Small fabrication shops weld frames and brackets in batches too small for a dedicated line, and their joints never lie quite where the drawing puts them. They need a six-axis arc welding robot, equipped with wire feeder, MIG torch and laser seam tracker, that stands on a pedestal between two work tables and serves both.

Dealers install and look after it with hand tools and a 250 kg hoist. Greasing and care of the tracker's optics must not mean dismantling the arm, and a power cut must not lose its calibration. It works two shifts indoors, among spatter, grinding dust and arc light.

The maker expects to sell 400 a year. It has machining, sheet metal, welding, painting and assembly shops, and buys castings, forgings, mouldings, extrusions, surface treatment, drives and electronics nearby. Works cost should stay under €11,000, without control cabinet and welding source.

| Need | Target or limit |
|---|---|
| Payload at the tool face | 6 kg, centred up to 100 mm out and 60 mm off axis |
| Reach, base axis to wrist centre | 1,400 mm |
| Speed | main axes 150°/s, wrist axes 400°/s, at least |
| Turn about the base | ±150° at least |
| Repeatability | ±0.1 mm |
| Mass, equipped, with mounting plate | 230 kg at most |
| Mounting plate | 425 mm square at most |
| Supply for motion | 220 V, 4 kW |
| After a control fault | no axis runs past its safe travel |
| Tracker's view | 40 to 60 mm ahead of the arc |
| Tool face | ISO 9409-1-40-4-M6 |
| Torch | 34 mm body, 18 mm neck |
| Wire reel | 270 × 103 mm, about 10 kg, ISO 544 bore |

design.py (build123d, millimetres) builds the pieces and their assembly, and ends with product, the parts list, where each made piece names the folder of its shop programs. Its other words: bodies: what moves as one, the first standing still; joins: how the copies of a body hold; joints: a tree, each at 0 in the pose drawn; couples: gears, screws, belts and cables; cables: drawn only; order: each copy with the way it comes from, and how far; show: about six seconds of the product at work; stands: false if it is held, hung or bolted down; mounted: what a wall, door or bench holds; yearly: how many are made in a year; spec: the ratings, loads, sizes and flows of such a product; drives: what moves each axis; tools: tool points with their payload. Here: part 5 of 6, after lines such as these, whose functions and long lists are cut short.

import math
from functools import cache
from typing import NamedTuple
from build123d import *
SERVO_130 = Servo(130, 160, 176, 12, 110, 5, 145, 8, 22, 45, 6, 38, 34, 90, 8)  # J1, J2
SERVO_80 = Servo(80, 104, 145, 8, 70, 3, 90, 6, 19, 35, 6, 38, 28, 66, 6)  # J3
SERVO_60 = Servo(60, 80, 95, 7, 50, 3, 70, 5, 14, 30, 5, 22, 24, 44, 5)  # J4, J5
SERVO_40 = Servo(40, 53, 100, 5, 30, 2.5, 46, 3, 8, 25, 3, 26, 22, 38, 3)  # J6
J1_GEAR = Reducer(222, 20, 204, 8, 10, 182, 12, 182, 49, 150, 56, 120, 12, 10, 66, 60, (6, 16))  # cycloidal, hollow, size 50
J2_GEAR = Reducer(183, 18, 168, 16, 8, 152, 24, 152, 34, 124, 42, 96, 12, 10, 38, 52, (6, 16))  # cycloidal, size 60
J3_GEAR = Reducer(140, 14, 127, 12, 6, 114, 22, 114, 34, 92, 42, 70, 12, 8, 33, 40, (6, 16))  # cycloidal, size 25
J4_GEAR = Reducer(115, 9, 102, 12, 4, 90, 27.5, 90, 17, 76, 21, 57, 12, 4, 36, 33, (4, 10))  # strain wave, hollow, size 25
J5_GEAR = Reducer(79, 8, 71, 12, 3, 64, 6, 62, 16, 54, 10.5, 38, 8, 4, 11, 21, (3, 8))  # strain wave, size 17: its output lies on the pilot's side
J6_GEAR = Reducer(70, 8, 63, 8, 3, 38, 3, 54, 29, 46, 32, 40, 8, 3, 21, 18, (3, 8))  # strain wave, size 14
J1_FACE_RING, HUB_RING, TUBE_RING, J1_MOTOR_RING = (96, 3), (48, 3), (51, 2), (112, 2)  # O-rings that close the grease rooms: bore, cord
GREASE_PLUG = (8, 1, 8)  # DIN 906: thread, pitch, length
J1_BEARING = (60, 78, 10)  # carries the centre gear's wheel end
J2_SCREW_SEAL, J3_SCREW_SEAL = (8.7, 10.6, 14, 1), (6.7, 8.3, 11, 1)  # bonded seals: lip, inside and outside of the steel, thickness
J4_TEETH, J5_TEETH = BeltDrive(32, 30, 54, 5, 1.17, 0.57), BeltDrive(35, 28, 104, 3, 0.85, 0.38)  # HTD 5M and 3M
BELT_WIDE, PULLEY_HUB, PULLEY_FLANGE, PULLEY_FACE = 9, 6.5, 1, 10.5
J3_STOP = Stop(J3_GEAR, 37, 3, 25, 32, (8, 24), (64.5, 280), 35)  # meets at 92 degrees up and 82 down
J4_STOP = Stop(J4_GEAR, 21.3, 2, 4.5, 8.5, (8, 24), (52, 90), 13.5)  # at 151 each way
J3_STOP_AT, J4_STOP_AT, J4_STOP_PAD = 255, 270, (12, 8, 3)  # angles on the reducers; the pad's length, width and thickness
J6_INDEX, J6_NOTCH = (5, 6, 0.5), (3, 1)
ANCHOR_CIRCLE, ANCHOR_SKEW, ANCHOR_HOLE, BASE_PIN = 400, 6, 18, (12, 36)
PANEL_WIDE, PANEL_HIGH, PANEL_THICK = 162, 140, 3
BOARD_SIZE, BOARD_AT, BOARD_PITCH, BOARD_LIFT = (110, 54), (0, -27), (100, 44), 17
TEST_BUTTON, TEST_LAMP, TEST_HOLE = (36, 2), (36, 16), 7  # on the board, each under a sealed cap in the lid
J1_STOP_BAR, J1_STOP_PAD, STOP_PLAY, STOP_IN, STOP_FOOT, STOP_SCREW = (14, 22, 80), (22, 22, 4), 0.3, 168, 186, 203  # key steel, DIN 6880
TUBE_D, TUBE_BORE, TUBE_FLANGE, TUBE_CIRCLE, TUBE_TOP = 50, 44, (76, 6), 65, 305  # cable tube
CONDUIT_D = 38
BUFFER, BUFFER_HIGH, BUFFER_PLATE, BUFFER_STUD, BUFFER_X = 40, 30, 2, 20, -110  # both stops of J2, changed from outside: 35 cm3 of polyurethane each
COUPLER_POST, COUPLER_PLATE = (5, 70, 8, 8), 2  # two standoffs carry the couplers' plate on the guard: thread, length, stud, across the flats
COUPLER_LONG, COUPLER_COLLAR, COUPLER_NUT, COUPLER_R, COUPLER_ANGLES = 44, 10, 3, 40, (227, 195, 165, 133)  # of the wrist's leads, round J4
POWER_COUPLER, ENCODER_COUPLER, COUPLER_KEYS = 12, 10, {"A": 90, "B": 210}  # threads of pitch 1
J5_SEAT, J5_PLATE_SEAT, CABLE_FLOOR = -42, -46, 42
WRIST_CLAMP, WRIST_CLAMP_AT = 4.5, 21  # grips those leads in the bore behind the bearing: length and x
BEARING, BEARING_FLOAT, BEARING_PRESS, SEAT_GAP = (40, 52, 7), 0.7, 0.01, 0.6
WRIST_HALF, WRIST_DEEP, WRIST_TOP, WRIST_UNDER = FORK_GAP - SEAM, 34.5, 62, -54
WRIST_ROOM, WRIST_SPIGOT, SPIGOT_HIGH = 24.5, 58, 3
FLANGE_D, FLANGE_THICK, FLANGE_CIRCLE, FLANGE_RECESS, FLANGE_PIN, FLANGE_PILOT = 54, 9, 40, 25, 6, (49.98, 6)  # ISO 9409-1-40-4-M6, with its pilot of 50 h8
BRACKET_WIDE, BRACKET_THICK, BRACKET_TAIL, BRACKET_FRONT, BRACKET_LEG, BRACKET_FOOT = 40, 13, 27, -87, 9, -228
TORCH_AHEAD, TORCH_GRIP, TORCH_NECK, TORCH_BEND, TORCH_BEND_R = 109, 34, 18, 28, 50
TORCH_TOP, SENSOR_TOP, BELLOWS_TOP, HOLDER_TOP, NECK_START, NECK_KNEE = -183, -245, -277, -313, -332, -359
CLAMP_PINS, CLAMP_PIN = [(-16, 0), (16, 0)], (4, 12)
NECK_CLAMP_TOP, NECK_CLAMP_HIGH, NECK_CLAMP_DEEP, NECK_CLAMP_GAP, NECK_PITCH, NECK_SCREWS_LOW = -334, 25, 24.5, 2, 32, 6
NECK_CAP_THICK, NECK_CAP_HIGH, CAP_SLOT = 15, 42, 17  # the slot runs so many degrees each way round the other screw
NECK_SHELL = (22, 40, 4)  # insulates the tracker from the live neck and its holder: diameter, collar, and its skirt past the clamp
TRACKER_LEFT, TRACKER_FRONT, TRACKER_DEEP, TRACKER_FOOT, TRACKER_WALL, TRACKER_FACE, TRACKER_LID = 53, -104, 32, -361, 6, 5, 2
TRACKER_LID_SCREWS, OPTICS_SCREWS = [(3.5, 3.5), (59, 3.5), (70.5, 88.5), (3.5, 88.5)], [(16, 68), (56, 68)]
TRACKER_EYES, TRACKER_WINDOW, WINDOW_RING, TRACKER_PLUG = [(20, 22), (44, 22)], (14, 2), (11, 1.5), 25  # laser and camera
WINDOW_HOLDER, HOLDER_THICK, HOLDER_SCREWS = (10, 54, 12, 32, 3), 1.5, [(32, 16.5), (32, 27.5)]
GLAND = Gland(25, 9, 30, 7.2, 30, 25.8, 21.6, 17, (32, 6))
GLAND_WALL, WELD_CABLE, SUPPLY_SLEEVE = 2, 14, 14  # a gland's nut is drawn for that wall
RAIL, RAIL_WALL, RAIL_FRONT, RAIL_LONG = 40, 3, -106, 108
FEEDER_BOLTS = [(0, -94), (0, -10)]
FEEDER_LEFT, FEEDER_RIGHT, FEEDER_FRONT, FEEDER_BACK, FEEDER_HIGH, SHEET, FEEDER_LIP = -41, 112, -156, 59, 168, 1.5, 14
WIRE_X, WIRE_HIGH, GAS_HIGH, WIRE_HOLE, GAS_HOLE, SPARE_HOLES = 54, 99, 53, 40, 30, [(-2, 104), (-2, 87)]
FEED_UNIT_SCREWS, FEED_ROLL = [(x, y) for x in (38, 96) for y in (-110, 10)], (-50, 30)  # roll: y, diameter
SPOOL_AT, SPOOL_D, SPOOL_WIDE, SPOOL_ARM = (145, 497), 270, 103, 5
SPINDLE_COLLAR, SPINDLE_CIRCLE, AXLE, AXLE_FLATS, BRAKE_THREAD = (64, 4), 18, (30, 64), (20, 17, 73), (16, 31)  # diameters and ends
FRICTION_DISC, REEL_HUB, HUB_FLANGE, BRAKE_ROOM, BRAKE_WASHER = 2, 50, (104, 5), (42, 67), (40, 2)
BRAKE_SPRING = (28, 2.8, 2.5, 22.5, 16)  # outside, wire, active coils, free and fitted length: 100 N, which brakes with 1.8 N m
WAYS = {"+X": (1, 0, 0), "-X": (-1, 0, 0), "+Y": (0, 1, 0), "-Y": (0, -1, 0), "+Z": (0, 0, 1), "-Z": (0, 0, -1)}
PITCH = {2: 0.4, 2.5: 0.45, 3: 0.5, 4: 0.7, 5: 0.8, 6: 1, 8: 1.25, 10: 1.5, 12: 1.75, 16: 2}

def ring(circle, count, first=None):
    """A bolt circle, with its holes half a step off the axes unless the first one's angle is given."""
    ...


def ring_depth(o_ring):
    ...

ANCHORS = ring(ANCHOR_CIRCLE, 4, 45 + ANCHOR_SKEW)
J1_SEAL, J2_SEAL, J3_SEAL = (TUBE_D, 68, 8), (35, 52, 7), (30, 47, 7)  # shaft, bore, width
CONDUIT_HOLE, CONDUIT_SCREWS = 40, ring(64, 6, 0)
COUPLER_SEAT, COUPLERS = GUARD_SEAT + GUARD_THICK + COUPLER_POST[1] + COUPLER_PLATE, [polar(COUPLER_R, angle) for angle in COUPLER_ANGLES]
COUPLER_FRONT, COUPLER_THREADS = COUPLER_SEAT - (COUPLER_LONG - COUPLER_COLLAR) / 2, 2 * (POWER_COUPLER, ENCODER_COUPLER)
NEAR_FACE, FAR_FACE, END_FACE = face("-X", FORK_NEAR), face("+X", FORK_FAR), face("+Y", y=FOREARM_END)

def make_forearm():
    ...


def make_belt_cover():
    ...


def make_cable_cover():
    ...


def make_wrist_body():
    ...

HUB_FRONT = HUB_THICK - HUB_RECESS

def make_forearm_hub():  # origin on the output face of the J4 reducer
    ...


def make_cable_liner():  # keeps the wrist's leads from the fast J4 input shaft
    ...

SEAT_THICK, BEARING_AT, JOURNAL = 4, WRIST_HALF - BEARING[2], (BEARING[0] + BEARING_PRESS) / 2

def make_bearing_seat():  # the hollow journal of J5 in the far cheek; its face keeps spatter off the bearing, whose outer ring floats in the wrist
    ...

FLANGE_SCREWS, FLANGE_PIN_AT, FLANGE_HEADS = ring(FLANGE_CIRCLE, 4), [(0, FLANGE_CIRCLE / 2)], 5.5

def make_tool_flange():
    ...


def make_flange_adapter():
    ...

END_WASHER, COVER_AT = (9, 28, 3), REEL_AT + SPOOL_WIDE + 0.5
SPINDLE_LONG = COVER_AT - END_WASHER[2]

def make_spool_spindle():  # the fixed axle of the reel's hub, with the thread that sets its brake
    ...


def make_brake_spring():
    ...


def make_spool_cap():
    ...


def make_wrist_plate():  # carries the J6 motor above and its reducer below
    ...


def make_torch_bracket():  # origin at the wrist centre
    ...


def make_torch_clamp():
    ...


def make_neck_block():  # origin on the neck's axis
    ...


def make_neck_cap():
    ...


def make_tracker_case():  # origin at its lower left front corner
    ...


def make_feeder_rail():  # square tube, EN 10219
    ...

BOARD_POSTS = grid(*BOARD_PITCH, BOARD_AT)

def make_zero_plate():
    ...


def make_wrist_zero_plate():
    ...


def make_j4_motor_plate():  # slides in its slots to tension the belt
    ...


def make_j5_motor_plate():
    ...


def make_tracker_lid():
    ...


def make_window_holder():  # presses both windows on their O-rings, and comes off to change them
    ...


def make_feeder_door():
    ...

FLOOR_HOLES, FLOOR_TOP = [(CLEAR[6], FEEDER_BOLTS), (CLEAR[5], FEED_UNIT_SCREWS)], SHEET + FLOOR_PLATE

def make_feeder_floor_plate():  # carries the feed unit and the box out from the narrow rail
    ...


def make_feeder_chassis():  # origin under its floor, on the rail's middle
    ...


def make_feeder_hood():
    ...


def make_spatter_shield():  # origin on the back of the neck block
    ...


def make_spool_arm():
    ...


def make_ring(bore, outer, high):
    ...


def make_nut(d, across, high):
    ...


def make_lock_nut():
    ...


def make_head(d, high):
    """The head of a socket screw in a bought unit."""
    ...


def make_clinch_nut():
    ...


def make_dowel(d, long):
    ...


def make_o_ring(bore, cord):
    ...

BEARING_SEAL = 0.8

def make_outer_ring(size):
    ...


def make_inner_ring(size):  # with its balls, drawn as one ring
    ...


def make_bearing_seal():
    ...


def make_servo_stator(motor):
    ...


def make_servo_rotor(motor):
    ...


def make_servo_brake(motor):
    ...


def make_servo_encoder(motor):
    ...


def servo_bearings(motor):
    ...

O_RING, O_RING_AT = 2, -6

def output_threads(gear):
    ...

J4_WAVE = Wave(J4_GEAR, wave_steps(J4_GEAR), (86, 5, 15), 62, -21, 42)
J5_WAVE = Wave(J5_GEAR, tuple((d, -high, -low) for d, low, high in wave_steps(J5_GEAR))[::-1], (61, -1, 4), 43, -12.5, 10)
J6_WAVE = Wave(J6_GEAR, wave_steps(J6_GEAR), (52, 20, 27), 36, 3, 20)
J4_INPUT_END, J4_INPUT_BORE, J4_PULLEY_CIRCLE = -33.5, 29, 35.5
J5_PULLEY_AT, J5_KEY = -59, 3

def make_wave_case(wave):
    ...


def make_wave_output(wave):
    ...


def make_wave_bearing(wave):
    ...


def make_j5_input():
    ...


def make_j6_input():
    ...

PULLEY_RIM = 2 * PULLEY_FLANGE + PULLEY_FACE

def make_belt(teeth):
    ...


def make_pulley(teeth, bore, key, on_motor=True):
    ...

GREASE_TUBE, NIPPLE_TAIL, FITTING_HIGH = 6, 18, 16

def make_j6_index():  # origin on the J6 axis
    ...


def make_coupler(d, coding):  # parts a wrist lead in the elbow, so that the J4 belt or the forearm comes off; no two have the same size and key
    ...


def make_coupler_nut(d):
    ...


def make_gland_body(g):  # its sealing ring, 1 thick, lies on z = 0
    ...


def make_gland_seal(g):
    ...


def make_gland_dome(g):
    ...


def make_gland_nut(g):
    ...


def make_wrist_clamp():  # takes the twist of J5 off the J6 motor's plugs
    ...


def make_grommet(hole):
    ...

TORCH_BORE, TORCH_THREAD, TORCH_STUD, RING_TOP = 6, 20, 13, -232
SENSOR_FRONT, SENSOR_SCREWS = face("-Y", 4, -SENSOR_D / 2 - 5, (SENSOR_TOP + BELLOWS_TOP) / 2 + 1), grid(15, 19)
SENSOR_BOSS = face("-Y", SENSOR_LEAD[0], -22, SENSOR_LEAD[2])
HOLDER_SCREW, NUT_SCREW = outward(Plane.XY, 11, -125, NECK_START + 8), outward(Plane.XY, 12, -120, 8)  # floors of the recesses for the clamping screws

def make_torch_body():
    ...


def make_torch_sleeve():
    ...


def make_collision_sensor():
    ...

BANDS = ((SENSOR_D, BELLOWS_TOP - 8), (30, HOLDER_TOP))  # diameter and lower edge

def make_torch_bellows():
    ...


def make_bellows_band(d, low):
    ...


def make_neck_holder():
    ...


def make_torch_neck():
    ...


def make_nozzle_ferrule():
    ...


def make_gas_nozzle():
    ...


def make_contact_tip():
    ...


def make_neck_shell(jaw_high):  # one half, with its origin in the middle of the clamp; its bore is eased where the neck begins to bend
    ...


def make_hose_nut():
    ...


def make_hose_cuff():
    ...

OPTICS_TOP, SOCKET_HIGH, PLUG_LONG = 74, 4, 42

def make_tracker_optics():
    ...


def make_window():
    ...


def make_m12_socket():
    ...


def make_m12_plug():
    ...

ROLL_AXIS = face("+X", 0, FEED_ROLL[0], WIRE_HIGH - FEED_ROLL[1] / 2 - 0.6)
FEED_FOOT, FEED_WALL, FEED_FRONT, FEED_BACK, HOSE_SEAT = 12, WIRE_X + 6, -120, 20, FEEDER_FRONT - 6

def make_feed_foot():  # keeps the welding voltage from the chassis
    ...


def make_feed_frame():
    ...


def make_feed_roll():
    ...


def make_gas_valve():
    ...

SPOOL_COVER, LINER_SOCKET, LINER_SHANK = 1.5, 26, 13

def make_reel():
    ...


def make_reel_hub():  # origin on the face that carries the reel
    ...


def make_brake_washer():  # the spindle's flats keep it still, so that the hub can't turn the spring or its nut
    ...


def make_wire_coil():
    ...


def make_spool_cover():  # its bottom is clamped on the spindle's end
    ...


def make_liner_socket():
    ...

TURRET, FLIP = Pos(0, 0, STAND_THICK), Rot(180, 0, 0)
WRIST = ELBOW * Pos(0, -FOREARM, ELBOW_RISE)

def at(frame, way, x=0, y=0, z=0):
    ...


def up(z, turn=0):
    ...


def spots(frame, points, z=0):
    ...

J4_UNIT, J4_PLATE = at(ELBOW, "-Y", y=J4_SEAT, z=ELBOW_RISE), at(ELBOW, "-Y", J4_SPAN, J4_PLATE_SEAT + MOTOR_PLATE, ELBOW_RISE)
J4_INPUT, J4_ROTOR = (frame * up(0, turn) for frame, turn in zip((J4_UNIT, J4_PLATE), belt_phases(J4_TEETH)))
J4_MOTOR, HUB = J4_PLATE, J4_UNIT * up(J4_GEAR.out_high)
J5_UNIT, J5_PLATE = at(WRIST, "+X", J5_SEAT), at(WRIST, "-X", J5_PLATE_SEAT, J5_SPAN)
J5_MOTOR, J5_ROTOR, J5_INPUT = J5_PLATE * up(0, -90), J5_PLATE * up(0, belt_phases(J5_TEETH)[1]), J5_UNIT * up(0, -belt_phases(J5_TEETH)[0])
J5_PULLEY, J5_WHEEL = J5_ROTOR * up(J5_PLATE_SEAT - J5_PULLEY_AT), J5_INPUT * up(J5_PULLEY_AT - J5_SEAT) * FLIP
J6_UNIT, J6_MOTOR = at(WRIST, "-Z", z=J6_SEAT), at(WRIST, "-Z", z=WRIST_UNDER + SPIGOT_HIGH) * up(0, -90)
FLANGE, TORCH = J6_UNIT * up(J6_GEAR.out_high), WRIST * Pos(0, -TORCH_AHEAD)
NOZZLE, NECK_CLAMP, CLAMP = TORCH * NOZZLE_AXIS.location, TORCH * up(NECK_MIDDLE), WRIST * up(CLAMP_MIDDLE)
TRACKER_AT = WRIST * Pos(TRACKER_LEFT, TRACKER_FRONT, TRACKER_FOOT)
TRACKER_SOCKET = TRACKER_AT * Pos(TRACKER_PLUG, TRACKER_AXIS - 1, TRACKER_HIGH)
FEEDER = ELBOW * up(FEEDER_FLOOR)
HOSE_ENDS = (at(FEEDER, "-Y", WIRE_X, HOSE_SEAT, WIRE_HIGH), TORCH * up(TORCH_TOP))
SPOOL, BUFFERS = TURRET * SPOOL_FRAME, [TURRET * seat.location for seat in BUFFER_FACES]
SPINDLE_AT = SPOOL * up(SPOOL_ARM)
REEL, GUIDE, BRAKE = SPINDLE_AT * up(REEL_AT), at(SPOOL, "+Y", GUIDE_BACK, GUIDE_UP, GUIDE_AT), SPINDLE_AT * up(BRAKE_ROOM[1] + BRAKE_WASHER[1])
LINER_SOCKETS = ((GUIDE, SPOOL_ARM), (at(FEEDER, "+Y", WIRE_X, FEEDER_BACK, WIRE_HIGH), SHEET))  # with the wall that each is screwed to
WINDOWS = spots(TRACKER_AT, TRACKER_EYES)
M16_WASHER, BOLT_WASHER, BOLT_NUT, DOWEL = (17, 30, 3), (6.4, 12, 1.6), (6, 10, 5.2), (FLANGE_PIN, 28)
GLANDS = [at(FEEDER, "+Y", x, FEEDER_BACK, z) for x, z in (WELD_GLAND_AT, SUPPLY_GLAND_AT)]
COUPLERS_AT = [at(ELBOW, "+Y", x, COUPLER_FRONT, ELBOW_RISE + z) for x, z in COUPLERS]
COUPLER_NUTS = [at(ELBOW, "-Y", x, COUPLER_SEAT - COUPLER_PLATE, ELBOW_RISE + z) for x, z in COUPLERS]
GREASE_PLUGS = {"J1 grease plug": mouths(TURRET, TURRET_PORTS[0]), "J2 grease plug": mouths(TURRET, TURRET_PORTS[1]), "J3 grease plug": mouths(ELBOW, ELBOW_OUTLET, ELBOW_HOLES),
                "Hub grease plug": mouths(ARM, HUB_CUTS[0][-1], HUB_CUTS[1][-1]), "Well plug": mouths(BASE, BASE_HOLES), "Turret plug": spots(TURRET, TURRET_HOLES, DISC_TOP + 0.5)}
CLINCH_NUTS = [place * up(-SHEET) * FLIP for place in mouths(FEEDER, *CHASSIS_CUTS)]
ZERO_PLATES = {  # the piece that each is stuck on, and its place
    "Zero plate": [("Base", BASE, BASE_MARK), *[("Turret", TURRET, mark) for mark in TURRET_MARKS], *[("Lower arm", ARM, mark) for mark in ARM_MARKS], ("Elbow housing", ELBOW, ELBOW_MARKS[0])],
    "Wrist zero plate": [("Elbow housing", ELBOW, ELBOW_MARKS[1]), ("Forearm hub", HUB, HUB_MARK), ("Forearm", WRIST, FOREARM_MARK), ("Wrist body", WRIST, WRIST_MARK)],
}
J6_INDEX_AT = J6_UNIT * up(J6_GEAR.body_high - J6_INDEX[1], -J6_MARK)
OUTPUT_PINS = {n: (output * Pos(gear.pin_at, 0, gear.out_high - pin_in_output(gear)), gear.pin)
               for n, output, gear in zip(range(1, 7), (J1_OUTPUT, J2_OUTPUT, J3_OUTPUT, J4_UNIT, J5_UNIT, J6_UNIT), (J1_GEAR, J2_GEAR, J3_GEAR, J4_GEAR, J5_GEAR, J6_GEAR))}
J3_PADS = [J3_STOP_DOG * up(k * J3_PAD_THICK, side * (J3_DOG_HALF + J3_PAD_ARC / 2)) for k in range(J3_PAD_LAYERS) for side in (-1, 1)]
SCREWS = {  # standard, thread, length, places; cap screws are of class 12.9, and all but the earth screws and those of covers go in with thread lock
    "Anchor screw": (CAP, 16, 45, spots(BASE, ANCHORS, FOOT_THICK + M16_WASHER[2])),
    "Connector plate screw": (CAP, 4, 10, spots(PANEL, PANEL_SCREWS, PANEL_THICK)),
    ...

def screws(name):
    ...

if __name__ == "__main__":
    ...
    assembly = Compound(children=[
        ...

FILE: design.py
        COUPLERS_AT[2] * make_coupler(POWER_COUPLER, "B"),  # J6 power coupler-1
        COUPLERS_AT[3] * make_coupler(ENCODER_COUPLER, "B"),  # J6 encoder coupler-1
        COUPLER_NUTS[0] * make_coupler_nut(POWER_COUPLER),  # J5 power coupler nut-1
        COUPLER_NUTS[1] * make_coupler_nut(ENCODER_COUPLER),  # J5 encoder coupler nut-1
        COUPLER_NUTS[2] * make_coupler_nut(POWER_COUPLER),  # J6 power coupler nut-1
        COUPLER_NUTS[3] * make_coupler_nut(ENCODER_COUPLER),  # J6 encoder coupler nut-1
        J4_PLATE * make_j4_motor_plate(),  # J4 motor plate-1
        J4_MOTOR * make_servo_stator(SERVO_60),  # J4 motor stator-1
        J4_ROTOR * make_servo_rotor(SERVO_60),  # J4 motor rotor-1
        *[J4_MOTOR * bearing for bearing in servo_bearings(SERVO_60)],  # J4 motor bearing
        J4_MOTOR * make_servo_brake(SERVO_60),  # J4 motor brake-1
        J4_MOTOR * make_servo_encoder(SERVO_60),  # J4 motor encoder-1
        HUB * make_forearm_hub(),  # Forearm hub-1
        HUB * up(HUB_FRONT + SPIGOT_HIGH) * make_cable_liner(),  # Cable liner-1
        WRIST * make_forearm(),  # Forearm-1
        WRIST * NEAR_FACE.location * make_belt_cover(),  # Belt cover-1
        WRIST * FAR_FACE.location * make_cable_cover(),  # Cable cover-1
        J5_UNIT * make_wave_case(J5_WAVE),  # J5 reducer case-1
        J5_UNIT * make_wave_output(J5_WAVE),  # J5 reducer output-1
        J5_UNIT * make_wave_bearing(J5_WAVE),  # J5 main bearing-1
        J5_INPUT * make_j5_input(),  # J5 wave generator-1
        J5_WHEEL * make_pulley(J5_TEETH, J5_WAVE.shaft, J5_KEY, False),  # J5 reducer pulley-1
        J5_PULLEY * make_pulley(J5_TEETH, SERVO_60.shaft, SERVO_60.key),  # J5 motor pulley-1
        at(WRIST, "-X", J5_PULLEY_AT - PULLEY_HUB - PULLEY_RIM / 2) * make_belt(J5_TEETH),  # J5 belt-1
        J5_PLATE * make_j5_motor_plate(),  # J5 motor plate-1
        J5_MOTOR * make_servo_stator(SERVO_60),  # J5 motor stator-1
        J5_ROTOR * make_servo_rotor(SERVO_60),  # J5 motor rotor-1
        *[J5_MOTOR * bearing for bearing in servo_bearings(SERVO_60)],  # J5 motor bearing
        J5_MOTOR * make_servo_brake(SERVO_60),  # J5 motor brake-1
        J5_MOTOR * make_servo_encoder(SERVO_60),  # J5 motor encoder-1
        at(WRIST, "+X", CABLE_FLOOR) * make_bearing_seat(),  # Bearing seat-1
        at(WRIST, "+X", BEARING_AT) * make_inner_ring(BEARING),  # Wrist bearing inner ring-1
        at(WRIST, "+X", BEARING_AT) * make_outer_ring(BEARING),  # Wrist bearing outer ring-1
        *[at(WRIST, "+X", BEARING_AT + z) * make_bearing_seal() for z in (0.2, BEARING[2] - BEARING_SEAL - 0.2)],  # Wrist bearing seal
        WRIST * make_wrist_body(),  # Wrist body-1
        at(WRIST, "+X", WRIST_CLAMP_AT + WRIST_CLAMP) * make_wrist_clamp(),  # Wrist clamp-1
        WRIST * up(WRIST_UNDER) * make_wrist_plate(),  # Wrist plate-1
        J6_UNIT * make_wave_case(J6_WAVE),  # J6 reducer case-1
        J6_UNIT * make_wave_output(J6_WAVE),  # J6 reducer output-1
        J6_UNIT * make_wave_bearing(J6_WAVE),  # J6 main bearing-1
        J6_UNIT * up(0, -90) * make_j6_input(),  # J6 wave generator-1
        J6_MOTOR * make_servo_stator(SERVO_40),  # J6 motor stator-1
        J6_MOTOR * make_servo_rotor(SERVO_40),  # J6 motor rotor-1
        *[J6_MOTOR * bearing for bearing in servo_bearings(SERVO_40)],  # J6 motor bearing
        J6_MOTOR * make_servo_brake(SERVO_40),  # J6 motor brake-1
        J6_MOTOR * make_servo_encoder(SERVO_40),  # J6 motor encoder-1
        OUTPUT_PINS[1][0] * make_dowel(*J1_GEAR.pin),  # J1 output pin-1
        OUTPUT_PINS[2][0] * make_dowel(*J2_GEAR.pin),  # J2 output pin-1
        OUTPUT_PINS[3][0] * make_dowel(*J3_GEAR.pin),  # J3 output pin-1
        OUTPUT_PINS[4][0] * make_dowel(*J4_GEAR.pin),  # J4 output pin-1
        OUTPUT_PINS[5][0] * make_dowel(*J5_GEAR.pin),  # J5 output pin-1
        OUTPUT_PINS[6][0] * make_dowel(*J6_GEAR.pin),  # J6 output pin-1
        *[frame * mark.place() * make_zero_plate() for _, frame, mark in ZERO_PLATES["Zero plate"]],  # Zero plate
        *[frame * mark.place() * make_wrist_zero_plate() for _, frame, mark in ZERO_PLATES["Wrist zero plate"]],  # Wrist zero plate
        J6_INDEX_AT * make_j6_index(),  # J6 index-1
        FLANGE * make_tool_flange(),  # Tool flange-1
        FLANGE * up(FLANGE_THICK) * make_flange_adapter(),  # Flange adapter-1
        FLANGE * Pos(*FLANGE_PIN_AT[0], 2) * make_dowel(*DOWEL),  # Flange pin-1
        WRIST * make_torch_bracket(),  # Torch bracket-1
        CLAMP * make_torch_clamp(),  # Torch clamp-1
        *[place * make_dowel(*CLAMP_PIN) for place in spots(at(CLAMP, "+Y", y=BRACKET_FRONT), CLAMP_PINS, -CLAMP_PIN[1] / 2)],  # Clamp pin
        TORCH * make_torch_body(),  # Torch body-1
        TORCH * make_torch_sleeve(),  # Torch sleeve-1
        TORCH * make_collision_sensor(),  # Collision sensor-1
        *[place * make_head(3.8, 2) for place in spots(TORCH * SENSOR_FRONT.location, SENSOR_SCREWS, -1)],  # Sensor cover screw
        TORCH * SENSOR_BOSS.location * make_head(7, 2),  # Sensor lead screw-1
        TORCH * make_torch_bellows(),  # Torch bellows-1
        TORCH * make_bellows_band(*BANDS[0]),  # Upper bellows band-1
        TORCH * make_bellows_band(*BANDS[1]),  # Lower bellows band-1
        TORCH * make_neck_holder(),  # Neck holder-1
        TORCH * HOLDER_SCREW.location * make_head(7, 4),  # Neck holder screw-1
        TORCH * make_torch_neck(),  # Torch neck-1
        NOZZLE * make_nozzle_ferrule(),  # Nozzle ferrule-1
        NOZZLE * make_gas_nozzle(),  # Gas nozzle-1
        NOZZLE * make_contact_tip(),  # Contact tip-1
        *[place * make_hose_nut() for place in HOSE_ENDS],  # Hose nut
        *[place * NUT_SCREW.location * make_head(8.5, 5) for place in HOSE_ENDS],  # Hose nut screw
        *[place * make_hose_cuff() for place in HOSE_ENDS],  # Hose cuff
        NECK_CLAMP * make_neck_block(),  # Neck block-1
        NECK_CLAMP * make_neck_shell(NECK_CLAMP_HIGH),  # Neck shell-1
        NECK_CLAMP * up(0, 180) * make_neck_shell(NECK_CAP_HIGH),  # Cap shell-1
        NECK_CLAMP * make_neck_cap(),  # Neck cap-1
        NECK_CLAMP * Pos(0, NECK_CLAMP_DEEP) * make_spatter_shield(),  # Spatter shield-1
        TRACKER_AT * make_tracker_case(),  # Tracker case-1
        at(TRACKER_AT, "-Y", y=TRACKER_DEEP + TRACKER_LID) * make_tracker_lid(),  # Tracker lid-1
        TRACKER_AT * make_tracker_optics(),  # Tracker optics-1
        *[place * make_window() for place in WINDOWS],  # Tracker window
        *[place * up(TRACKER_WINDOW[1] + ring_depth(WINDOW_RING) / 2) * make_o_ring(*WINDOW_RING) for place in WINDOWS],  # Window O-ring
        TRACKER_AT * up(-HOLDER_THICK) * make_window_holder(),  # Window holder-1
        TRACKER_SOCKET * make_m12_socket(),  # Tracker socket-1
        TRACKER_SOCKET * up(SOCKET_HIGH) * make_m12_plug(),  # Tracker plug-1
        FEEDER * up(-RAIL / 2) * make_feeder_rail(),  # Feeder rail-1
        FEEDER * make_feeder_chassis(),  # Feeder chassis-1
        *[place * make_clinch_nut() for place in CLINCH_NUTS],  # Feeder clinch nut
        FEEDER * up(SHEET) * make_feeder_floor_plate(),  # Feeder floor plate-1
        FEEDER * make_feeder_hood(),  # Feeder hood-1
        at(FEEDER, "+X", FEEDER_LEFT) * make_feeder_door(),  # Feeder door-1
        *[place * make_ring(*BOLT_WASHER) for place in spots(FEEDER, FEEDER_BOLTS, FLOOR_TOP)],  # Feeder washer
        *[place * FLIP * make_nut(*BOLT_NUT) for place in spots(FEEDER, FEEDER_BOLTS, -RAIL_WALL)],  # Feeder nut
        at(FEEDER, "-Y", WIRE_X, FEEDER_FRONT, WIRE_HIGH) * make_grommet(WIRE_HOLE),  # Wire grommet-1
        at(FEEDER, "-Y", WIRE_X, FEEDER_FRONT, GAS_HIGH) * make_grommet(GAS_HOLE),  # Gas grommet-1
        GLANDS[0] * make_gland_body(GLAND),  # Weld gland body-1
        GLANDS[0] * make_gland_seal(GLAND),  # Weld gland seal-1
        GLANDS[0] * make_gland_dome(GLAND),  # Weld gland dome-1
        GLANDS[0] * up(GLAND_WALL - SHEET) * make_gland_nut(GLAND),  # Weld gland nut-1
        GLANDS[1] * make_gland_body(GLAND),  # Supply gland body-1
        GLANDS[1] * make_gland_seal(GLAND),  # Supply gland seal-1
        GLANDS[1] * make_gland_dome(GLAND),  # Supply gland dome-1
        GLANDS[1] * up(GLAND_WALL - SHEET) * make_gland_nut(GLAND),  # Supply gland nut-1
        FEEDER * make_feed_foot(),  # Feed unit foot-1
        FEEDER * make_feed_frame(),  # Feed motor-1
        FEEDER * ROLL_AXIS.location * make_feed_roll(),  # Feed roll-1
        FEEDER * make_gas_valve(),  # Gas valve-1
        SPOOL * make_spool_arm(),  # Spool arm-1

        SPINDLE_AT * make_spool_spindle(),  # Spool spindle-1
        SPINDLE_AT * up(SPINDLE_COLLAR[1]) * make_ring(AXLE[0] + 0.5, SPINDLE_COLLAR[0], FRICTION_DISC),  # Friction disc-1
        REEL * make_reel_hub(),  # Reel hub-1
        BRAKE * up(-BRAKE_WASHER[1]) * make_brake_washer(),  # Brake washer-1
        BRAKE * make_brake_spring(),  # Brake spring-1
        BRAKE * up(BRAKE_SPRING[4]) * make_ring(*M16_WASHER),  # Brake nut washer-1
        BRAKE * up(BRAKE_SPRING[4] + M16_WASHER[2]) * make_lock_nut(),  # Brake nut-1
        REEL * make_reel(),  # Reel-1
        REEL * make_wire_coil(),  # Welding wire-1
        SPINDLE_AT * up(SPINDLE_LONG) * make_ring(*END_WASHER),  # Spool cover washer-1
        SPINDLE_AT * up(COVER_AT) * make_spool_cover(),  # Spool cover-1
        SPINDLE_AT * up(COVER_AT + SPOOL_COVER) * make_spool_cap(),  # Spool cap-1
        *[place * make_liner_socket() for place, _ in LINER_SOCKETS],  # Liner socket
        *[place * up(-wall) * FLIP * make_nut(16, 22, 5) for place, wall in LINER_SOCKETS],  # Liner socket nut
        *[place * screw for place, screw in screws("Anchor screw")],  # Anchor screw
        *[place * screw for place, screw in screws("Connector plate screw")],  # Connector plate screw
        *[place * screw for place, screw in screws("Socket screw")],  # Socket screw
        *[place * screw for place, screw in screws("Board screw")],  # Board screw
        *[place * screw for place, screw in screws("Battery lid screw")],  # Battery lid screw
        *[place * screw for place, screw in screws("Harness block screw")],  # Harness block screw
        *[place * screw for place, screw in screws("Earth screw")],  # Earth screw
        *[place * screw for place, screw in screws("Arm earth screw")],  # Arm earth screw
        *[place * screw for place, screw in screws("Cable tube screw")],  # Cable tube screw
        *[place * screw for place, screw in screws("J1 stop screw")],  # J1 stop screw
        *[place * screw for place, screw in screws("J1 output screw")],  # J1 output screw
        *[place * screw for place, screw in screws("J1 case screw")],  # J1 case screw
        *[place * screw for place, screw in screws("J1 motor screw")],  # J1 motor screw
        *[place * screw for place, screw in screws("J1 pinion screw")],  # J1 pinion screw
        *[place * screw for place, screw in screws("Turret hood screw")],  # Turret hood screw
        *[place * screw for place, screw in screws("J2 case screw")],  # J2 case screw
        *[place * screw for place, screw in screws("Eye thread plug")],  # Eye thread plug
        *[place * screw for place, screw in screws("J2 motor screw")],  # J2 motor screw
        *[place * screw for place, screw in screws("J2 input screw")],  # J2 input screw
        *[place * screw for place, screw in screws("Shoulder dome screw")],  # Shoulder dome screw
        *[place * screw for place, screw in screws("Turret fitting screw")],  # Turret fitting screw
        *[place * screw for place, screw in screws("J2 output screw")],  # J2 output screw
        *[place * screw for place, screw in screws("J3 output screw")],  # J3 output screw
        *[place * screw for place, screw in screws("J3 case screw")],  # J3 case screw
        *[place * screw for place, screw in screws("J3 stop screw")],  # J3 stop screw
        *[place * screw for place, screw in screws("J3 dog screw")],  # J3 dog screw
        *[place * screw for place, screw in screws("J3 motor screw")],  # J3 motor screw
        *[place * screw for place, screw in screws("J3 input screw")],  # J3 input screw
        *[place * screw for place, screw in screws("Elbow dome screw")],  # Elbow dome screw
        *[place * screw for place, screw in screws("Elbow fitting screw")],  # Elbow fitting screw
        *[place * screw for place, screw in screws("Elbow cover screw")],  # Elbow cover screw
        *[place * screw for place, screw in screws("Coupler plate screw")],  # Coupler plate screw
        *[place * screw for place, screw in screws("J4 case screw")],  # J4 case screw
        *[place * screw for place, screw in screws("J4 stop screw")],  # J4 stop screw
        *[place * screw for place, screw in screws("J4 ring pulley screw")],  # J4 ring pulley screw
        *[place * screw for place, screw in screws("J4 motor screw")],  # J4 motor screw
        *[place * screw for place, screw in screws("J4 plate screw")],  # J4 plate screw
        *[place * screw for place, screw in screws("J4 pulley set screw")],  # J4 pulley set screw
        *[place * screw for place, screw in screws("J4 output screw")],  # J4 output screw
        *[place * screw for place, screw in screws("Forearm screw")],  # Forearm screw
        *[place * screw for place, screw in screws("J5 case screw")],  # J5 case screw
        *[place * screw for place, screw in screws("J5 output screw")],  # J5 output screw
        *[place * screw for place, screw in screws("J5 motor screw")],  # J5 motor screw
        *[place * screw for place, screw in screws("J5 plate screw")],  # J5 plate screw
        *[place * screw for place, screw in screws("J5 pulley set screw")],  # J5 pulley set screw
        *[place * screw for place, screw in screws("J5 wheel set screw")],  # J5 wheel set screw
        *[place * screw for place, screw in screws("Bearing seat screw")],  # Bearing seat screw
        *[place * screw for place, screw in screws("Belt cover screw")],  # Belt cover screw
        *[place * screw for place, screw in screws("Cable cover screw")],  # Cable cover screw
        *[place * screw for place, screw in screws("Wrist plate screw")],  # Wrist plate screw
        *[place * screw for place, screw in screws("J6 motor screw")],  # J6 motor screw
        *[place * screw for place, screw in screws("J6 case screw")],  # J6 case screw
        *[place * screw for place, screw in screws("J6 input screw")],  # J6 input screw
        *[place * screw for place, screw in screws("J6 output screw")],  # J6 output screw
        *[place * screw for place, screw in screws("Bracket screw")],  # Bracket screw
        *[place * screw for place, screw in screws("Clamp screw")],  # Clamp screw
        *[place * screw for place, screw in screws("Pinch screw")],  # Pinch screw
        *[place * screw for place, screw in screws("Neck cap screw")],  # Neck cap screw
        *[place * screw for place, screw in screws("Tracker screw")],  # Tracker screw
        *[place * screw for place, screw in screws("Shield screw")],  # Shield screw
        *[place * screw for place, screw in screws("Tracker lid screw")],  # Tracker lid screw
        *[place * screw for place, screw in screws("Optics screw")],  # Optics screw
        *[place * screw for place, screw in screws("Window holder screw")],  # Window holder screw
        *[place * screw for place, screw in screws("Rail screw")],  # Rail screw
        *[place * screw for place, screw in screws("Feeder bolt")],  # Feeder bolt
        *[place * screw for place, screw in screws("Feed unit screw")],  # Feed unit screw
        *[place * screw for place, screw in screws("Feeder hood screw")],  # Feeder hood screw
        *[place * screw for place, screw in screws("Feeder door screw")],  # Feeder door screw
        *[place * screw for place, screw in screws("Spool arm screw")],  # Spool arm screw
        *[place * screw for place, screw in screws("Spindle screw")],  # Spindle screw
        *[place * screw for place, screw in screws("Spool cap screw")],  # Spool cap screw
    ])


# ================================================================ product
GREEN, BLACK = "#8fd070 paint", "#1c1d20 paint"
MADE = {  # material, finish
    "Base": ("cast iron", GREEN), "Turret": ("cast iron", GREEN), "Lower arm": ("ductile iron", GREEN),
    **dict.fromkeys(("Elbow housing", "Forearm", "Wrist body", "Shoulder dome", "Elbow dome", "Turret hood", "Elbow cover", "Belt cover", "Cable cover"), ("aluminium A356", GREEN)),
    **dict.fromkeys(("Forearm hub", "Wrist plate", "Conduit flange"), ("aluminium 6061-T6", GREEN)),
    **dict.fromkeys(("Flange adapter", "Torch bracket", "Torch clamp", "Spool spindle", "Spool cap", "Cable liner"), ("aluminium 6061-T6", "aluminium")),
    **dict.fromkeys(("Neck block", "Neck cap", "Tracker case"), ("aluminium 6061-T6", "black anodised")),
    **dict.fromkeys(("Tracker lid", "Window holder"), ("aluminium 5052-H32", "black anodised")), "Spatter shield": ("mild steel S235", "blackened steel"),
    **dict.fromkeys(("Feeder chassis", "Feeder hood", "Feeder door"), ("steel DC01", "#eeecee paint")),
    **dict.fromkeys(("J4 motor plate", "J5 motor plate", "Connector plate", "Battery lid", "Feeder rail", "Feeder floor plate", "Belt guard", "Coupler plate"), ("mild steel S235", "zinc steel")),
    **dict.fromkeys(("Cable tube", "Bearing seat", "J1 stop bar", "J3 stop block", "J3 stop dog", "J4 stop block"), ("steel C45", "blackened steel")),
    **dict.fromkeys(ZERO_PLATES, ("stainless steel 304", "stainless steel")), "Brake spring": ("spring steel", "steel"),
    "Spool arm": ("structural steel S355", BLACK), "Stand plate": ("mild steel S235", BLACK),
    "J1 pinion": ("case-hardening steel 16MnCr5", "steel"), "J3 stop pad": ("rubber", "black rubber"), "Battery gasket": ("foam", "black rubber"),
    "Tool flange": ("alloy steel 42CrMo4", "blackened steel"), "Battery board": ("FR4", "green plastic"),
}
COUNT = {**{name: len(row[3]) for name, row in SCREWS.items()}, "Anchor washer": len(ANCHORS), "Standoff": len(BOARD_POSTS), **{f"J{n} main bearing": 2 for n in (1, 2, 3)},
         **{f"J{n} motor bearing": 2 for n in range(1, 7)}, **{name: len(places) for name, places in GREASE_PLUGS.items()}, "Feeder clinch nut": len(CLINCH_NUTS), "Sensor cover screw": len(SENSOR_SCREWS),
         **{name: len(places) for name, places in ZERO_PLATES.items()}, "J3 stop pad": len(J3_PADS),
         **dict.fromkeys(("Conduit fitting", "Conduit flange", "Hose nut", "Hose nut screw", "Hose cuff", "Tracker window", "Window O-ring", "Feeder washer", "Feeder nut", "Hub O-ring", "Base pin", "Harness clamp",
                          "Harness block", "J1 stop pad", "J2 buffer plate", "J2 buffer rubber", "J4 stop pad", "Wrist bearing seal", "Clamp pin", "Liner socket", "Liner socket nut", "Earth washer", "Earth terminal",
                          "Coupler post"), 2)}


def copies(*names):
    """All copies of those pieces; a name that is a copy's or a group's stands for itself."""
    return [copy for name in names for copy in ([name] if name[-1].isdigit() or name[0] == "@" else [f"{name}-{k + 1}" for k in range(COUNT.get(name, 1))])]


def point(frame, x=0, y=0, z=0):
    return [round(v, 3) for v in (frame * Pos(x, y, z)).position]


def way(frame, direction=(0, 0, 1)):
    return [round(v, 5) for v in (frame * Pos(*direction)).position - frame.position]


def thread(d, start, end, male=False, pitch=None):
    return {"male": male, "d": d, "pitch": pitch or PITCH[d], "from": list(start), "to": list(end)}


def threads(holes):
    return [thread(holes.d, point(holes.face.location, *p), point(holes.face.location, *p, -holes.depth)) for p in holes.points]


def bought(name, material, finish, grams, *listed, **more):
    return {"bought": name, "material": material, "finish": finish, "grams": round(grams, 1), **({"threads": list(listed)} if listed else {}), **more}


def servo(n, motor, watts, torque, brake, grams):
    name = f"AC servo motor {motor.frame} frame, 220 V {watts} W, {torque} N m, with shaft oil seal, 24 V brake {brake} N m and 17-bit multi-turn absolute encoder"
    end = thread(motor.end, (0, 0, motor.shaft_long), (0, 0, motor.shaft_long - 3 * motor.end))
    return {f"J{n} motor stator": bought(name, "aluminium, electrical steel and copper", BLACK, 0.55 * grams), f"J{n} motor rotor": bought(name, "steel", "steel", 0.22 * grams, end),
            f"J{n} motor bearing": bought(name, "bearing steel", "ground steel", 0.01 * grams), f"J{n} motor brake": bought(name, "steel", "dark grey paint", 0.17 * grams),
            f"J{n} motor encoder": bought(name, "PA6-GF30", "#b02820 plastic", 0.04 * grams)}


def reducer(n, gear, name, input_name, grams, *input_threads, finish="blackened steel"):
    return {f"J{n} reducer case": bought(name, "alloy steel", finish, grams[0]), f"J{n} reducer output": bought(name, "alloy steel", "steel", grams[1], *threads(output_threads(gear))),
            f"J{n} main bearing": bought(name, "bearing steel", "ground steel", grams[2]), f"J{n} {input_name}": bought(name, "case-hardened steel", "steel", grams[3], *input_threads)}


def pulley(teeth, count, bore, grams, more=""):
    return bought(f"timing pulley HTD {teeth.pitch}M, {count} teeth, {BELT_WIDE} mm belt, bore {bore}, keyway{more}", "aluminium 6061", "aluminium", grams,
                  thread(4, (bore / 2 + 1, 0, PULLEY_HUB / 2), (bore / 2 + 6.5, 0, PULLEY_HUB / 2)))


def belt(teeth, grams):
    return bought(f"timing belt round-tooth {teeth.pitch} mm, {BELT_WIDE} wide, endless, {teeth.belt * teeth.pitch} long, {teeth.belt} teeth", "rubber", "black rubber", grams, flexible=True)


def gland(name, kind=f"cable 9 to {GLAND.bore} mm, nylon, IP68", g=GLAND, grams=(9.9, 3.2, 6.2, 2.8)):
    sold = f"cable gland M{g.d} x 1.5, {kind}"
    return {f"{name} body": bought(sold, "PA6", "black plastic", grams[0], thread(g.d, (0, 0, 1), (0, 0, -g.thread), True, 1.5)),
            f"{name} seal": bought(sold, "rubber", "black rubber", grams[1]), f"{name} dome": bought(sold, "PA6", "black plastic", grams[2]),
            f"{name} nut": bought(sold, "PA6", "black plastic", grams[3], thread(g.d, (0, 0, -GLAND_WALL), (0, 0, -GLAND_WALL - g.nut[1]), pitch=1.5))}


def coupler(name, d, kind, finish, grams):
    sold = f"panel plug and socket M{d} x 1 with nut, {kind}"
    return {name: bought(sold, "PA6", finish, grams, thread(d, (0, 0, 1.5), (0, 0, COUPLER_SEAT - COUPLER_FRONT), True, 1)),
            f"{name} nut": bought(sold, "brass", "nickel", d / 6, thread(d, (0, 0, 0), (0, 0, COUPLER_NUT), pitch=1))}


def bonded(n):
    return [f"J{n} bonded seal {part}" for part in ("ring", "lip")]


def bonded_seal(n, motor, size, grams):
    sold, (steel, lip) = f"bonded seal M{motor.end}, {size[0]} x {size[2]} x {size[3]}, nitrile, 400 bar", bonded(n)
    return {steel: bought(sold, "zinc steel", "zinc steel", grams), lip: bought(sold, "rubber", "black rubber", 0.1)}


def seal(size):
    return bought("rotary shaft seal {} x {} x {}, type A, nbr".format(*size), "rubber", "black rubber", size[0] / 2)


def dowel(size):
    return {"bought": "ISO2338 {}x{}".format(*size)}


def pad(size):
    return bought("self-adhesive buffer pad {} x {} x {}".format(*size), "polyurethane rubber, 90 shore a", "black rubber", math.prod(size) / 800)


J1_RATIO, CYCLOIDAL_RATIO, WAVE_RATIO = 32.54, 105, 50
TORCH_NAME, HOSE_NAME = "robot MIG torch 350 A, air-cooled, with collision sensor", "torch hose package 350 A, 0.9 m, with control pair, in corrugated sleeve"
FEED_NAME, REEL_NAME = "wire feed unit with gear motor 24 V 80 W, 4 N m, tacho and gas solenoid valve 24 V", f"welding wire ER70S-6, 1.2 mm, on reel D{SPOOL_D}"
BEARING_NAME, J1_BEARING_NAME = "deep groove ball bearing 6808-2RS, sealed and greased, {} x {} x {}".format(*BEARING), "deep groove ball bearing 6812, open, {} x {} x {}".format(*J1_BEARING)
BUFFER_NAME = f"polyurethane rubber buffer {BUFFER} x {BUFFER_HIGH} M8, one stud {BUFFER_STUD} mm"
BRIGHT = {**dict.fromkeys(("Forearm screw", "Belt cover screw", "Cable cover screw", "Wrist plate screw", "J6 case screw", "Turret fitting screw", "Elbow fitting screw", "Eye thread plug"), GREEN),  # painted with the arm
          **dict.fromkeys(("Pinch screw", "Neck cap screw", "Feeder door screw", "Feeder hood screw", "Feeder bolt", "Rail screw"), "zinc steel")}
BOUGHT = {
    **{name: {"bought": f"{standard} M{d}x{long}", **({"finish": BRIGHT[name]} if name in BRIGHT else {})} for name, (standard, d, long, _) in SCREWS.items()},
    **servo(1, SERVO_130, 1800, 6, 12, 8500), **servo(2, SERVO_130, 1800, 6, 12, 8500), **servo(3, SERVO_80, 750, 2.4, 3.2, 2900),
    **servo(4, SERVO_60, 200, 0.64, 1.3, 1100), **servo(5, SERVO_60, 200, 0.64, 1.3, 1100), **servo(6, SERVO_40, 100, 0.32, 0.32, 550),
    **reducer(1, J1_GEAR, f"hollow cycloidal reducer size 50, ratio {J1_RATIO}, 490 N m, with centre gear", "centre gear", (3700, 7500, 460, 2450)),
    **reducer(2, J2_GEAR, f"cycloidal reducer size 60, ratio {CYCLOIDAL_RATIO}, 600 N m, with input gear", "input gear", (2400, 5600, 270, 360)),
    **reducer(3, J3_GEAR, f"cycloidal reducer size 25, ratio {CYCLOIDAL_RATIO}, 245 N m, with input gear", "input gear", (1450, 2800, 88, 320)),
    **reducer(4, J4_GEAR, f"strain wave reducer, hollow shaft, size 25, ratio {WAVE_RATIO}, 39 N m", "wave generator", (1100, 450, 70, 370),
              *[thread(3, (*p, J4_INPUT_END), (*p, J4_INPUT_END + 10)) for p in ring(J4_PULLEY_CIRCLE, 6)]),
    **reducer(5, J5_GEAR, f"strain wave reducer, input shaft, size 17, ratio {WAVE_RATIO}, 16 N m", "wave generator", (330, 195, 19, 105)),
    **reducer(6, J6_GEAR, f"strain wave reducer, size 14, ratio {WAVE_RATIO}, 5.4 N m", "wave generator", (320, 128, 17, 72), finish=GREEN),
    **{f"J{n} O-ring": {"bought": f"ORING {gear.pilot - 3}x{O_RING}"} for n, gear in ((1, J1_GEAR), (2, J2_GEAR), (3, J3_GEAR))},
    **{name: {"bought": "ORING {}x{}".format(*size)} for name, size in (("J1 face O-ring", J1_FACE_RING), ("Hub O-ring", HUB_RING), ("Cable tube O-ring", TUBE_RING), ("J1 motor O-ring", J1_MOTOR_RING),
                                                                       ("Window O-ring", WINDOW_RING))},
    **{name: bought("taper screw plug DIN906 M{}x{}, steel, hexagon socket 4".format(*GREASE_PLUG), "mild steel S235", GREEN if name == "Turret plug" else "blackened steel", 2.5,
                    thread(GREASE_PLUG[0], (0, 0, 0), (0, 0, -GREASE_PLUG[2]), True, GREASE_PLUG[1])) for name in GREASE_PLUGS},
    "J1 shaft seal": seal(J1_SEAL), "J2 shaft seal": seal(J2_SEAL), "J3 shaft seal": seal(J3_SEAL), **bonded_seal(2, SERVO_130, J2_SCREW_SEAL, 0.5), **bonded_seal(3, SERVO_80, J3_SCREW_SEAL, 0.3),
    "J1 gear bearing inner ring": bought(J1_BEARING_NAME, "bearing steel", "ground steel", 58), "J1 gear bearing outer ring": bought(J1_BEARING_NAME, "bearing steel", "ground steel", 48),
    "J4 ring pulley": bought(f"timing pulley HTD {J4_TEETH.pitch}M, {J4_TEETH.wheel} teeth, {BELT_WIDE} mm belt, bore {J4_INPUT_BORE} with recess {J4_WAVE.shaft} H7, six holes, one flange", "aluminium 6061", "aluminium", 45),
    "J4 motor pulley": pulley(J4_TEETH, J4_TEETH.pinion, SERVO_60.shaft, 55), "J5 reducer pulley": pulley(J5_TEETH, J5_TEETH.wheel, J5_WAVE.shaft, 30, ", one flange"),
    "J5 motor pulley": pulley(J5_TEETH, J5_TEETH.pinion, SERVO_60.shaft, 19), "J4 belt": belt(J4_TEETH, 8.1), "J5 belt": belt(J5_TEETH, 6.5),
    "Wrist bearing inner ring": bought(BEARING_NAME, "bearing steel", "ground steel", 17), "Wrist bearing outer ring": bought(BEARING_NAME, "bearing steel", "ground steel", 15),
    "Wrist bearing seal": bought(BEARING_NAME, "rubber", "black rubber", 0.3),
    **dict.fromkeys(("Anchor washer", "Brake nut washer"), {"bought": "ISO7089 M16"}), "Brake nut": {"bought": "ISO7040 M16"}, "Feeder washer": {"bought": "ISO7089 M6"}, "Feeder nut": {"bought": "ISO4032 M6"},
    "Flange pin": dowel(DOWEL), "Base pin": dowel(BASE_PIN), "Clamp pin": dowel(CLAMP_PIN), **{f"J{n} output pin": dowel(size) for n, (_, size) in OUTPUT_PINS.items()},
    "J3 stop pin": dowel(J3_STOP.pin), "J4 stop pin": dowel(J4_STOP.pin), "J1 stop pad": pad(J1_STOP_PAD), "J4 stop pad": pad(J4_STOP_PAD),
    "Standoff": {"bought": f"STANDOFF M3x{PANEL_THICK + BOARD_LIFT}"}, **dict.fromkeys(("J1 pinion washer", "Spool cover washer"), bought("extra large washer ISO7094 M8", "steel", "zinc steel", 13)),
    "J1 grease nipple": bought(f"grease nipple M8x1 with tail for a {GREASE_TUBE} mm tube", "steel", "zinc steel", 8, thread(GREASE_PLUG[0], (0, 0, 0), (0, 0, -6), True, GREASE_PLUG[1])),
    "J1 grease fitting": bought(f"push-in fitting for grease M8x1, {GREASE_TUBE} mm tube, straight, 80 bar", "brass", "nickel", 8, thread(GREASE_PLUG[0], (0, 0, 0), (0, 0, -7), True, GREASE_PLUG[1])),
    "J6 index": bought("self-adhesive index mark {} x {} x {}".format(*J6_INDEX), "copper", "copper", 0.1),
    "J2 buffer plate": bought(BUFFER_NAME, "zinc steel", "zinc steel", 27, thread(8, (0, 0, 0), (0, 0, -BUFFER_STUD), True)),
    "J2 buffer rubber": bought(BUFFER_NAME, "polyurethane rubber, 90 shore a", "#3f8a2a rubber", 42),
    "Power socket": bought("flange connector size 32, keyed, 48 male pins 500 V 13 A and 2 earth pins 23 A, for motors, brakes and earth", "aluminium", "#4a5238 paint", 170),
    "Signal socket": bought("flange connector size 24, keyed otherwise, 24 female contacts, 250 V 5 A, for encoders", "aluminium", "aluminium", 90),
    "Harness clamp": bought(f"split cable clamp insert {TUBE_BORE}, for thirteen cables", "rubber", "black rubber", 26),
    "Inlet clamp": bought(f"split cable clamp insert {CONDUIT_HOLE}, for eight cables", "rubber", "black rubber", 21),
    "Wrist clamp": bought(f"split cable clamp insert {BEARING[1] - 3}, for two cables", "rubber", "black rubber", 10),
    "Test button cap": bought(f"sealing button cap with plunger, for a hole of {TEST_HOLE}", "silicone rubber", "black rubber", 0.6),
    "Lamp window": bought(f"clear blind grommet for a hole of {TEST_HOLE}", "silicone rubber", "clear", 0.2),
    "Harness block": bought(f"half of a two-piece pipe clamp {TUBE_BORE}", "aluminium", "aluminium", 85),
    "Earth terminal": bought("crimp ring terminal M5, blue, 1.5-2.5 mm2", "copper, tinned", "tin", 0.9), "Earth washer": bought("serrated lock washer DIN 6798 A M5", "spring steel", "zinc steel", 0.3),
    "Feeder clinch nut": {"bought": "CLINCH M3"}, **gland("Weld gland"), **gland("Supply gland"), **gland("Lead gland", "split, with insert for four cables, nylon", grams=(9.9, 6.5, 6.2, 2.8)),
    **coupler("J5 power coupler", POWER_COUPLER, "6 pins, coding A, 250 V 5 A", "#e07818 plastic", 10), **coupler("J5 encoder coupler", ENCODER_COUPLER, "8 pins, coding A, 30 V 2 A", "black plastic", 7),
    **coupler("J6 power coupler", POWER_COUPLER, "6 pins, coding B, 250 V 5 A", "#e07818 plastic", 10), **coupler("J6 encoder coupler", ENCODER_COUPLER, "8 pins, coding B, 30 V 2 A", "black plastic", 7),
    "Coupler post": bought("male-female hexagon standoff M{} x {} + {}, {} across flats, steel".format(*COUPLER_POST), "steel", "zinc steel", 30,
                           thread(COUPLER_POST[0], (0, 0, 0), (0, 0, -COUPLER_POST[2]), True), thread(COUPLER_POST[0], (0, 0, COUPLER_POST[1]), (0, 0, COUPLER_POST[1] - 2 * COUPLER_POST[0]))),
    "Conduit fitting": bought(f"fitting with collar for corrugated conduit {CONDUIT_D}", "PA6", "black plastic", 45),
    "Torch body": bought(TORCH_NAME, "brass", "brass", 380, thread(TORCH_THREAD, (0, 0, TORCH_TOP), (0, 0, TORCH_TOP + TORCH_STUD), True, 1.5)),
    "Torch sleeve": bought(TORCH_NAME, "glass epoxy", "black plastic", 30), "Collision sensor": bought(TORCH_NAME, "aluminium", "aluminium", 150),
    "Torch bellows": bought(TORCH_NAME, "steel spring cage in a boot", "black rubber", 110), "Upper bellows band": bought(TORCH_NAME, "stainless steel", "stainless steel", 9),
    "Lower bellows band": bought(TORCH_NAME, "stainless steel", "stainless steel", 8), "Neck holder": bought(TORCH_NAME, "brass", "brass", 105),
    "Torch neck": bought(TORCH_NAME, "copper", BLACK, 130), "Nozzle ferrule": bought(TORCH_NAME, "brass", "brass", 14),
    "Gas nozzle": bought(TORCH_NAME, "copper", "chrome", 90), "Contact tip": bought(TORCH_NAME, "copper", "copper", 31),
    **{name: bought(TORCH_NAME, "steel", "blackened steel", grams) for name, grams in (("Sensor cover screw", 0.2), ("Sensor lead screw", 0.5), ("Neck holder screw", 1))},
    "Hose nut screw": bought(HOSE_NAME, "steel", "zinc steel", 2),
    **{name: bought(f"insulating half shell {TORCH_NECK} x {NECK_SHELL[0]} x {high + NECK_SHELL[2]} with collar {NECK_SHELL[1]}", "glass epoxy", "black plastic", grams)
       for name, high, grams in (("Neck shell", NECK_CLAMP_HIGH, 5), ("Cap shell", NECK_CAP_HIGH, 7))},
    "Hose nut": bought(HOSE_NAME, "brass", "brass", 85, thread(TORCH_THREAD, (0, 0, 0), (0, 0, TORCH_STUD + 1), pitch=1.5)), "Hose cuff": bought(HOSE_NAME, "PA6", "black plastic", 160),
    "Tracker optics": bought("laser triangulation module, 660 nm line laser and CMOS camera, 12 V 4 W, Ethernet", "aluminium", "dark grey paint", 130,
                             *[thread(3, (x, TRACKER_DEEP, z), (x, TRACKER_DEEP - 8, z)) for x, z in OPTICS_SCREWS]),
    "Tracker window": bought("protective window {} x {}".format(*TRACKER_WINDOW), "glass", "clear", 0.8),
    "Tracker socket": bought("M12 sensor socket, 8 pins, keyed, 30 V 2 A, to screw in M16 x 1.5", "brass, nickel plated", "nickel", 18, thread(16, (0, 0, 0), (0, 0, -12), True, 1.5), thread(12, (0, 0, SOCKET_HIGH), (0, 0, -5), pitch=1)),
    "Tracker plug": bought("M12 sensor plug, 8 pins, keyed, 30 V 2 A, moulded on its lead", "PA6", "black plastic", 16, thread(12, (0, 0, 0), (0, 0, -8), True, 1)),
    **{name: bought(f"rubber grommet for a {hole} mm hole, {hole} x {0.8 * hole:g}, {SHEET} mm panel", "rubber", "black rubber", hole / 7, flexible=True) for name, hole in (("Wire grommet", WIRE_HOLE), ("Gas grommet", GAS_HOLE))},
    "Feed motor": bought(FEED_NAME, "aluminium", "aluminium", 2000, thread(TORCH_THREAD, (WIRE_X, HOSE_SEAT, WIRE_HIGH), (WIRE_X, HOSE_SEAT - TORCH_STUD, WIRE_HIGH), True, 1.5)),
    "Feed unit foot": bought(FEED_NAME, "PA6-GF30", "black plastic", 177, *[thread(5, (*p, FLOOR_TOP), (*p, FLOOR_TOP + FEED_FOOT)) for p in FEED_UNIT_SCREWS]),
    "Feed roll": bought(FEED_NAME, "hardened steel", "steel", 300), "Gas valve": bought(FEED_NAME, "brass", "brass", 110),
    "Reel": bought(REEL_NAME, "PS", "black plastic", 750), "Welding wire": bought(REEL_NAME, "steel", "copper", 9500),
    "Reel hub": bought(f"reel hub {REEL_HUB} with drive pin, for a {AXLE[0]} axle", "PA6", "black plastic", 160),
    "Friction disc": bought(f"friction washer {SPINDLE_COLLAR[0]} x {AXLE[0] + 0.5} x {FRICTION_DISC}", "resin-bonded friction lining", "dark grey paint", 9),
    "Brake washer": bought("washer {} x {} with double-D hole".format(*BRAKE_WASHER), "steel", "zinc steel", 15),
    "Spool cover": bought(f"dust cover for wire reel D{SPOOL_D}", "PC", "clear", 270),
    "Liner socket": bought("insulating bulkhead coupling M16 for wire conduit", "PA6-GF30", "black plastic", 9, thread(16, (0, 0, 0), (0, 0, -LINER_SHANK), True, 1.5)),
    "Liner socket nut": bought("lock nut M16 x 1.5", "PA6-GF30", "black plastic", 1.5, thread(16, (0, 0, 0), (0, 0, 5), pitch=1.5)),
}


def motor(n):
    return [f"J{n} motor {part}" for part in ("stator", "bearing", "brake", "encoder", "rotor")]


def unit(n):
    return [f"J{n} reducer case", f"J{n} main bearing", f"J{n} reducer output"]


def output(n):
    return [f"J{n} {part}" for part in ("reducer output", "output screw", "output pin")]


def stop(n):
    return [f"J{n} stop block", f"J{n} stop screw"]


def plates_on(*pieces):
    return [copy for name, rows in ZERO_PLATES.items() for copy, row in zip(copies(name), rows) if row[0] in pieces]


def housed(n):
    """What of a joint's drive stands still in the link that carries it."""
    return [*motor(n)[:4], *unit(n)[:2], f"J{n} motor screw", f"J{n} case screw"]


TORCH_PARTS = ["Torch body", "Torch sleeve", "Collision sensor", "Torch bellows", "Upper bellows band", "Lower bellows band", "Neck holder", "Torch neck", "Nozzle ferrule", "Gas nozzle", "Contact tip",
               "Sensor cover screw", "Sensor lead screw", "Neck holder screw"]
HOSE_PARTS = [[f"Hose {part}-{k}" for part in ("nut", "nut screw", "cuff")] for k in (1, 2)]
COUPLER_NAMES = [f"J{n} {kind} coupler" for n in (5, 6) for kind in ("power", "encoder")]
COUPLER_NUT_NAMES = [f"{name} nut" for name in COUPLER_NAMES]
BRAKE_PARTS = ["Brake washer", "Brake spring", "Brake nut washer", "Brake nut"]
GLAND_PARTS = [[f"{name} gland {part}" for part in ("body", "seal", "dome", "nut")] for name in ("Weld", "Supply", "Lead")]
BODIES = {
    "base": ["Base", "Stand plate"],
    "turret": ["Turret", "Turret hood", "Turret hood screw", "Shoulder dome", "Shoulder dome screw", *housed(1), *housed(2), "J1 O-ring", "J2 O-ring", "J1 shaft seal", "J2 shaft seal", "J2 buffer plate",
               "J2 buffer rubber", "J1 gear bearing outer ring", "J1 motor O-ring", "J1 grease plug", "J2 grease plug", "Turret plug", "Eye thread plug", "Harness clamp-1",
               "Conduit fitting-1", "Conduit flange-1", "Turret fitting screw", *plates_on("Turret"), "Spool arm", "Spool arm screw",
               "Spool spindle", "Spindle screw", "Friction disc", *BRAKE_PARTS, "Spool cover washer", "Spool cover", "Spool cap", "Spool cap screw", "Liner socket-1", "Liner socket nut-1"],
    "lower arm": ["Lower arm", *output(2), *output(3), "J3 stop pin", "J3 stop dog", "J3 dog screw", "J3 stop pad", "Earth washer-2", "Earth terminal-2", "Arm earth screw", "Hub O-ring", "Hub grease plug", *plates_on("Lower arm")],
    "elbow": ["Elbow housing", "Elbow dome", "Elbow dome screw", "Elbow cover", "Elbow cover screw", *housed(3), *housed(4), "J3 O-ring", "J3 shaft seal", "J3 grease plug", "J4 motor plate", "J4 plate screw", "J4 belt",
              *stop(3), *stop(4), "J4 stop pad", "Inlet clamp", "Belt guard", "Coupler post", "Coupler plate", "Coupler plate screw", *COUPLER_NAMES, *COUPLER_NUT_NAMES, *GLAND_PARTS[2],
              *plates_on("Elbow housing"), "Conduit fitting-2", "Conduit flange-2", "Elbow fitting screw", "Feeder rail", "Rail screw", "Feeder chassis", "Feeder bolt", "Feeder washer", "Feeder nut",
              "Feeder hood", "Feeder hood screw", "Feeder door", "Feeder door screw", "Wire grommet", "Gas grommet", "Feed unit foot", "Feed motor", "Gas valve", "Feed unit screw", *HOSE_PARTS[0],
              "Feeder clinch nut", "Feeder floor plate", "Liner socket-2", "Liner socket nut-2", *GLAND_PARTS[0], *GLAND_PARTS[1]],
    "forearm": ["Forearm", "Forearm screw", "Forearm hub", "J4 stop pin", "Cable liner", *output(4), *housed(5), "J5 motor plate", "J5 plate screw", "J5 belt", "Belt cover", "Belt cover screw",
                "Cable cover", "Cable cover screw", "Bearing seat", "Bearing seat screw", "Wrist bearing inner ring", *plates_on("Forearm", "Forearm hub")],
    "wrist": ["Wrist body", "Wrist clamp", "Wrist plate", "Wrist plate screw", "Wrist bearing outer ring", "Wrist bearing seal", *output(5), *housed(6), *plates_on("Wrist body"), "J6 index"],
    "tool": ["Tool flange", *output(6), "Flange adapter", "Flange pin", "Torch bracket", "Bracket screw", "Torch clamp", "Clamp screw", "Clamp pin", "Pinch screw", *TORCH_PARTS, *HOSE_PARTS[1],
             "Neck shell", "Cap shell", "Neck block", "Neck cap", "Neck cap screw", "Spatter shield", "Shield screw", "Tracker case", "Tracker screw", "Tracker lid", "Tracker lid screw", "Tracker optics", "Optics screw",
             "Tracker window", "Window O-ring", "Window holder", "Window holder screw", "Tracker socket", "Tracker plug"],
    "J1 input": ["J1 centre gear", "J1 gear bearing inner ring"], "J1 rotor": ["J1 motor rotor", "J1 pinion", "J1 pinion washer", "J1 pinion screw"],
    "J2 rotor": ["J2 motor rotor", "J2 input gear", *bonded(2), "J2 input screw"], "J3 rotor": ["J3 motor rotor", "J3 input gear", *bonded(3), "J3 input screw"],
    "J4 input": ["J4 wave generator", "J4 ring pulley", "J4 ring pulley screw"], "J4 rotor": ["J4 motor rotor", "J4 motor pulley", "J4 pulley set screw"],
    "J5 input": ["J5 wave generator", "J5 reducer pulley", "J5 wheel set screw"], "J5 rotor": ["J5 motor rotor", "J5 motor pulley", "J5 pulley set screw"],
    "J6 rotor": ["J6 motor rotor", "J6 wave generator", "J6 input screw"], "feed roll": ["Feed roll"], "reel": ["Reel hub", "Reel", "Welding wire"],
}


def hinge(name, on, moves, frame, travel=None, sense=1, **more):
    return {"name": name, "type": "hinge", "on": on, "moves": moves, "at": point(frame), "axis": way(frame, (0, 0, sense)), **({"range": list(travel)} if travel else {}), **more}


def shaft(name, on, frame, sense=1, **more):
    return hinge(name, on, name, frame, None, sense, **more)


def geared(follows, drive, ratio, first, second, **more):
    return {"follows": follows, "drive": drive, "ratio": ratio, "between": copies(first, second), **more}


def drive(n, rated, peak, speed):
    return {"joint": f"J{n}", "by": copies(f"J{n} motor stator", f"J{n} motor rotor"), "rated": rated, "peak": peak, "speed": speed, "brake": True}


def put(side, travel, *names):
    return {"put": copies(*names), "from": list(WAYS[side]) if isinstance(side, str) else side, "travel": travel}
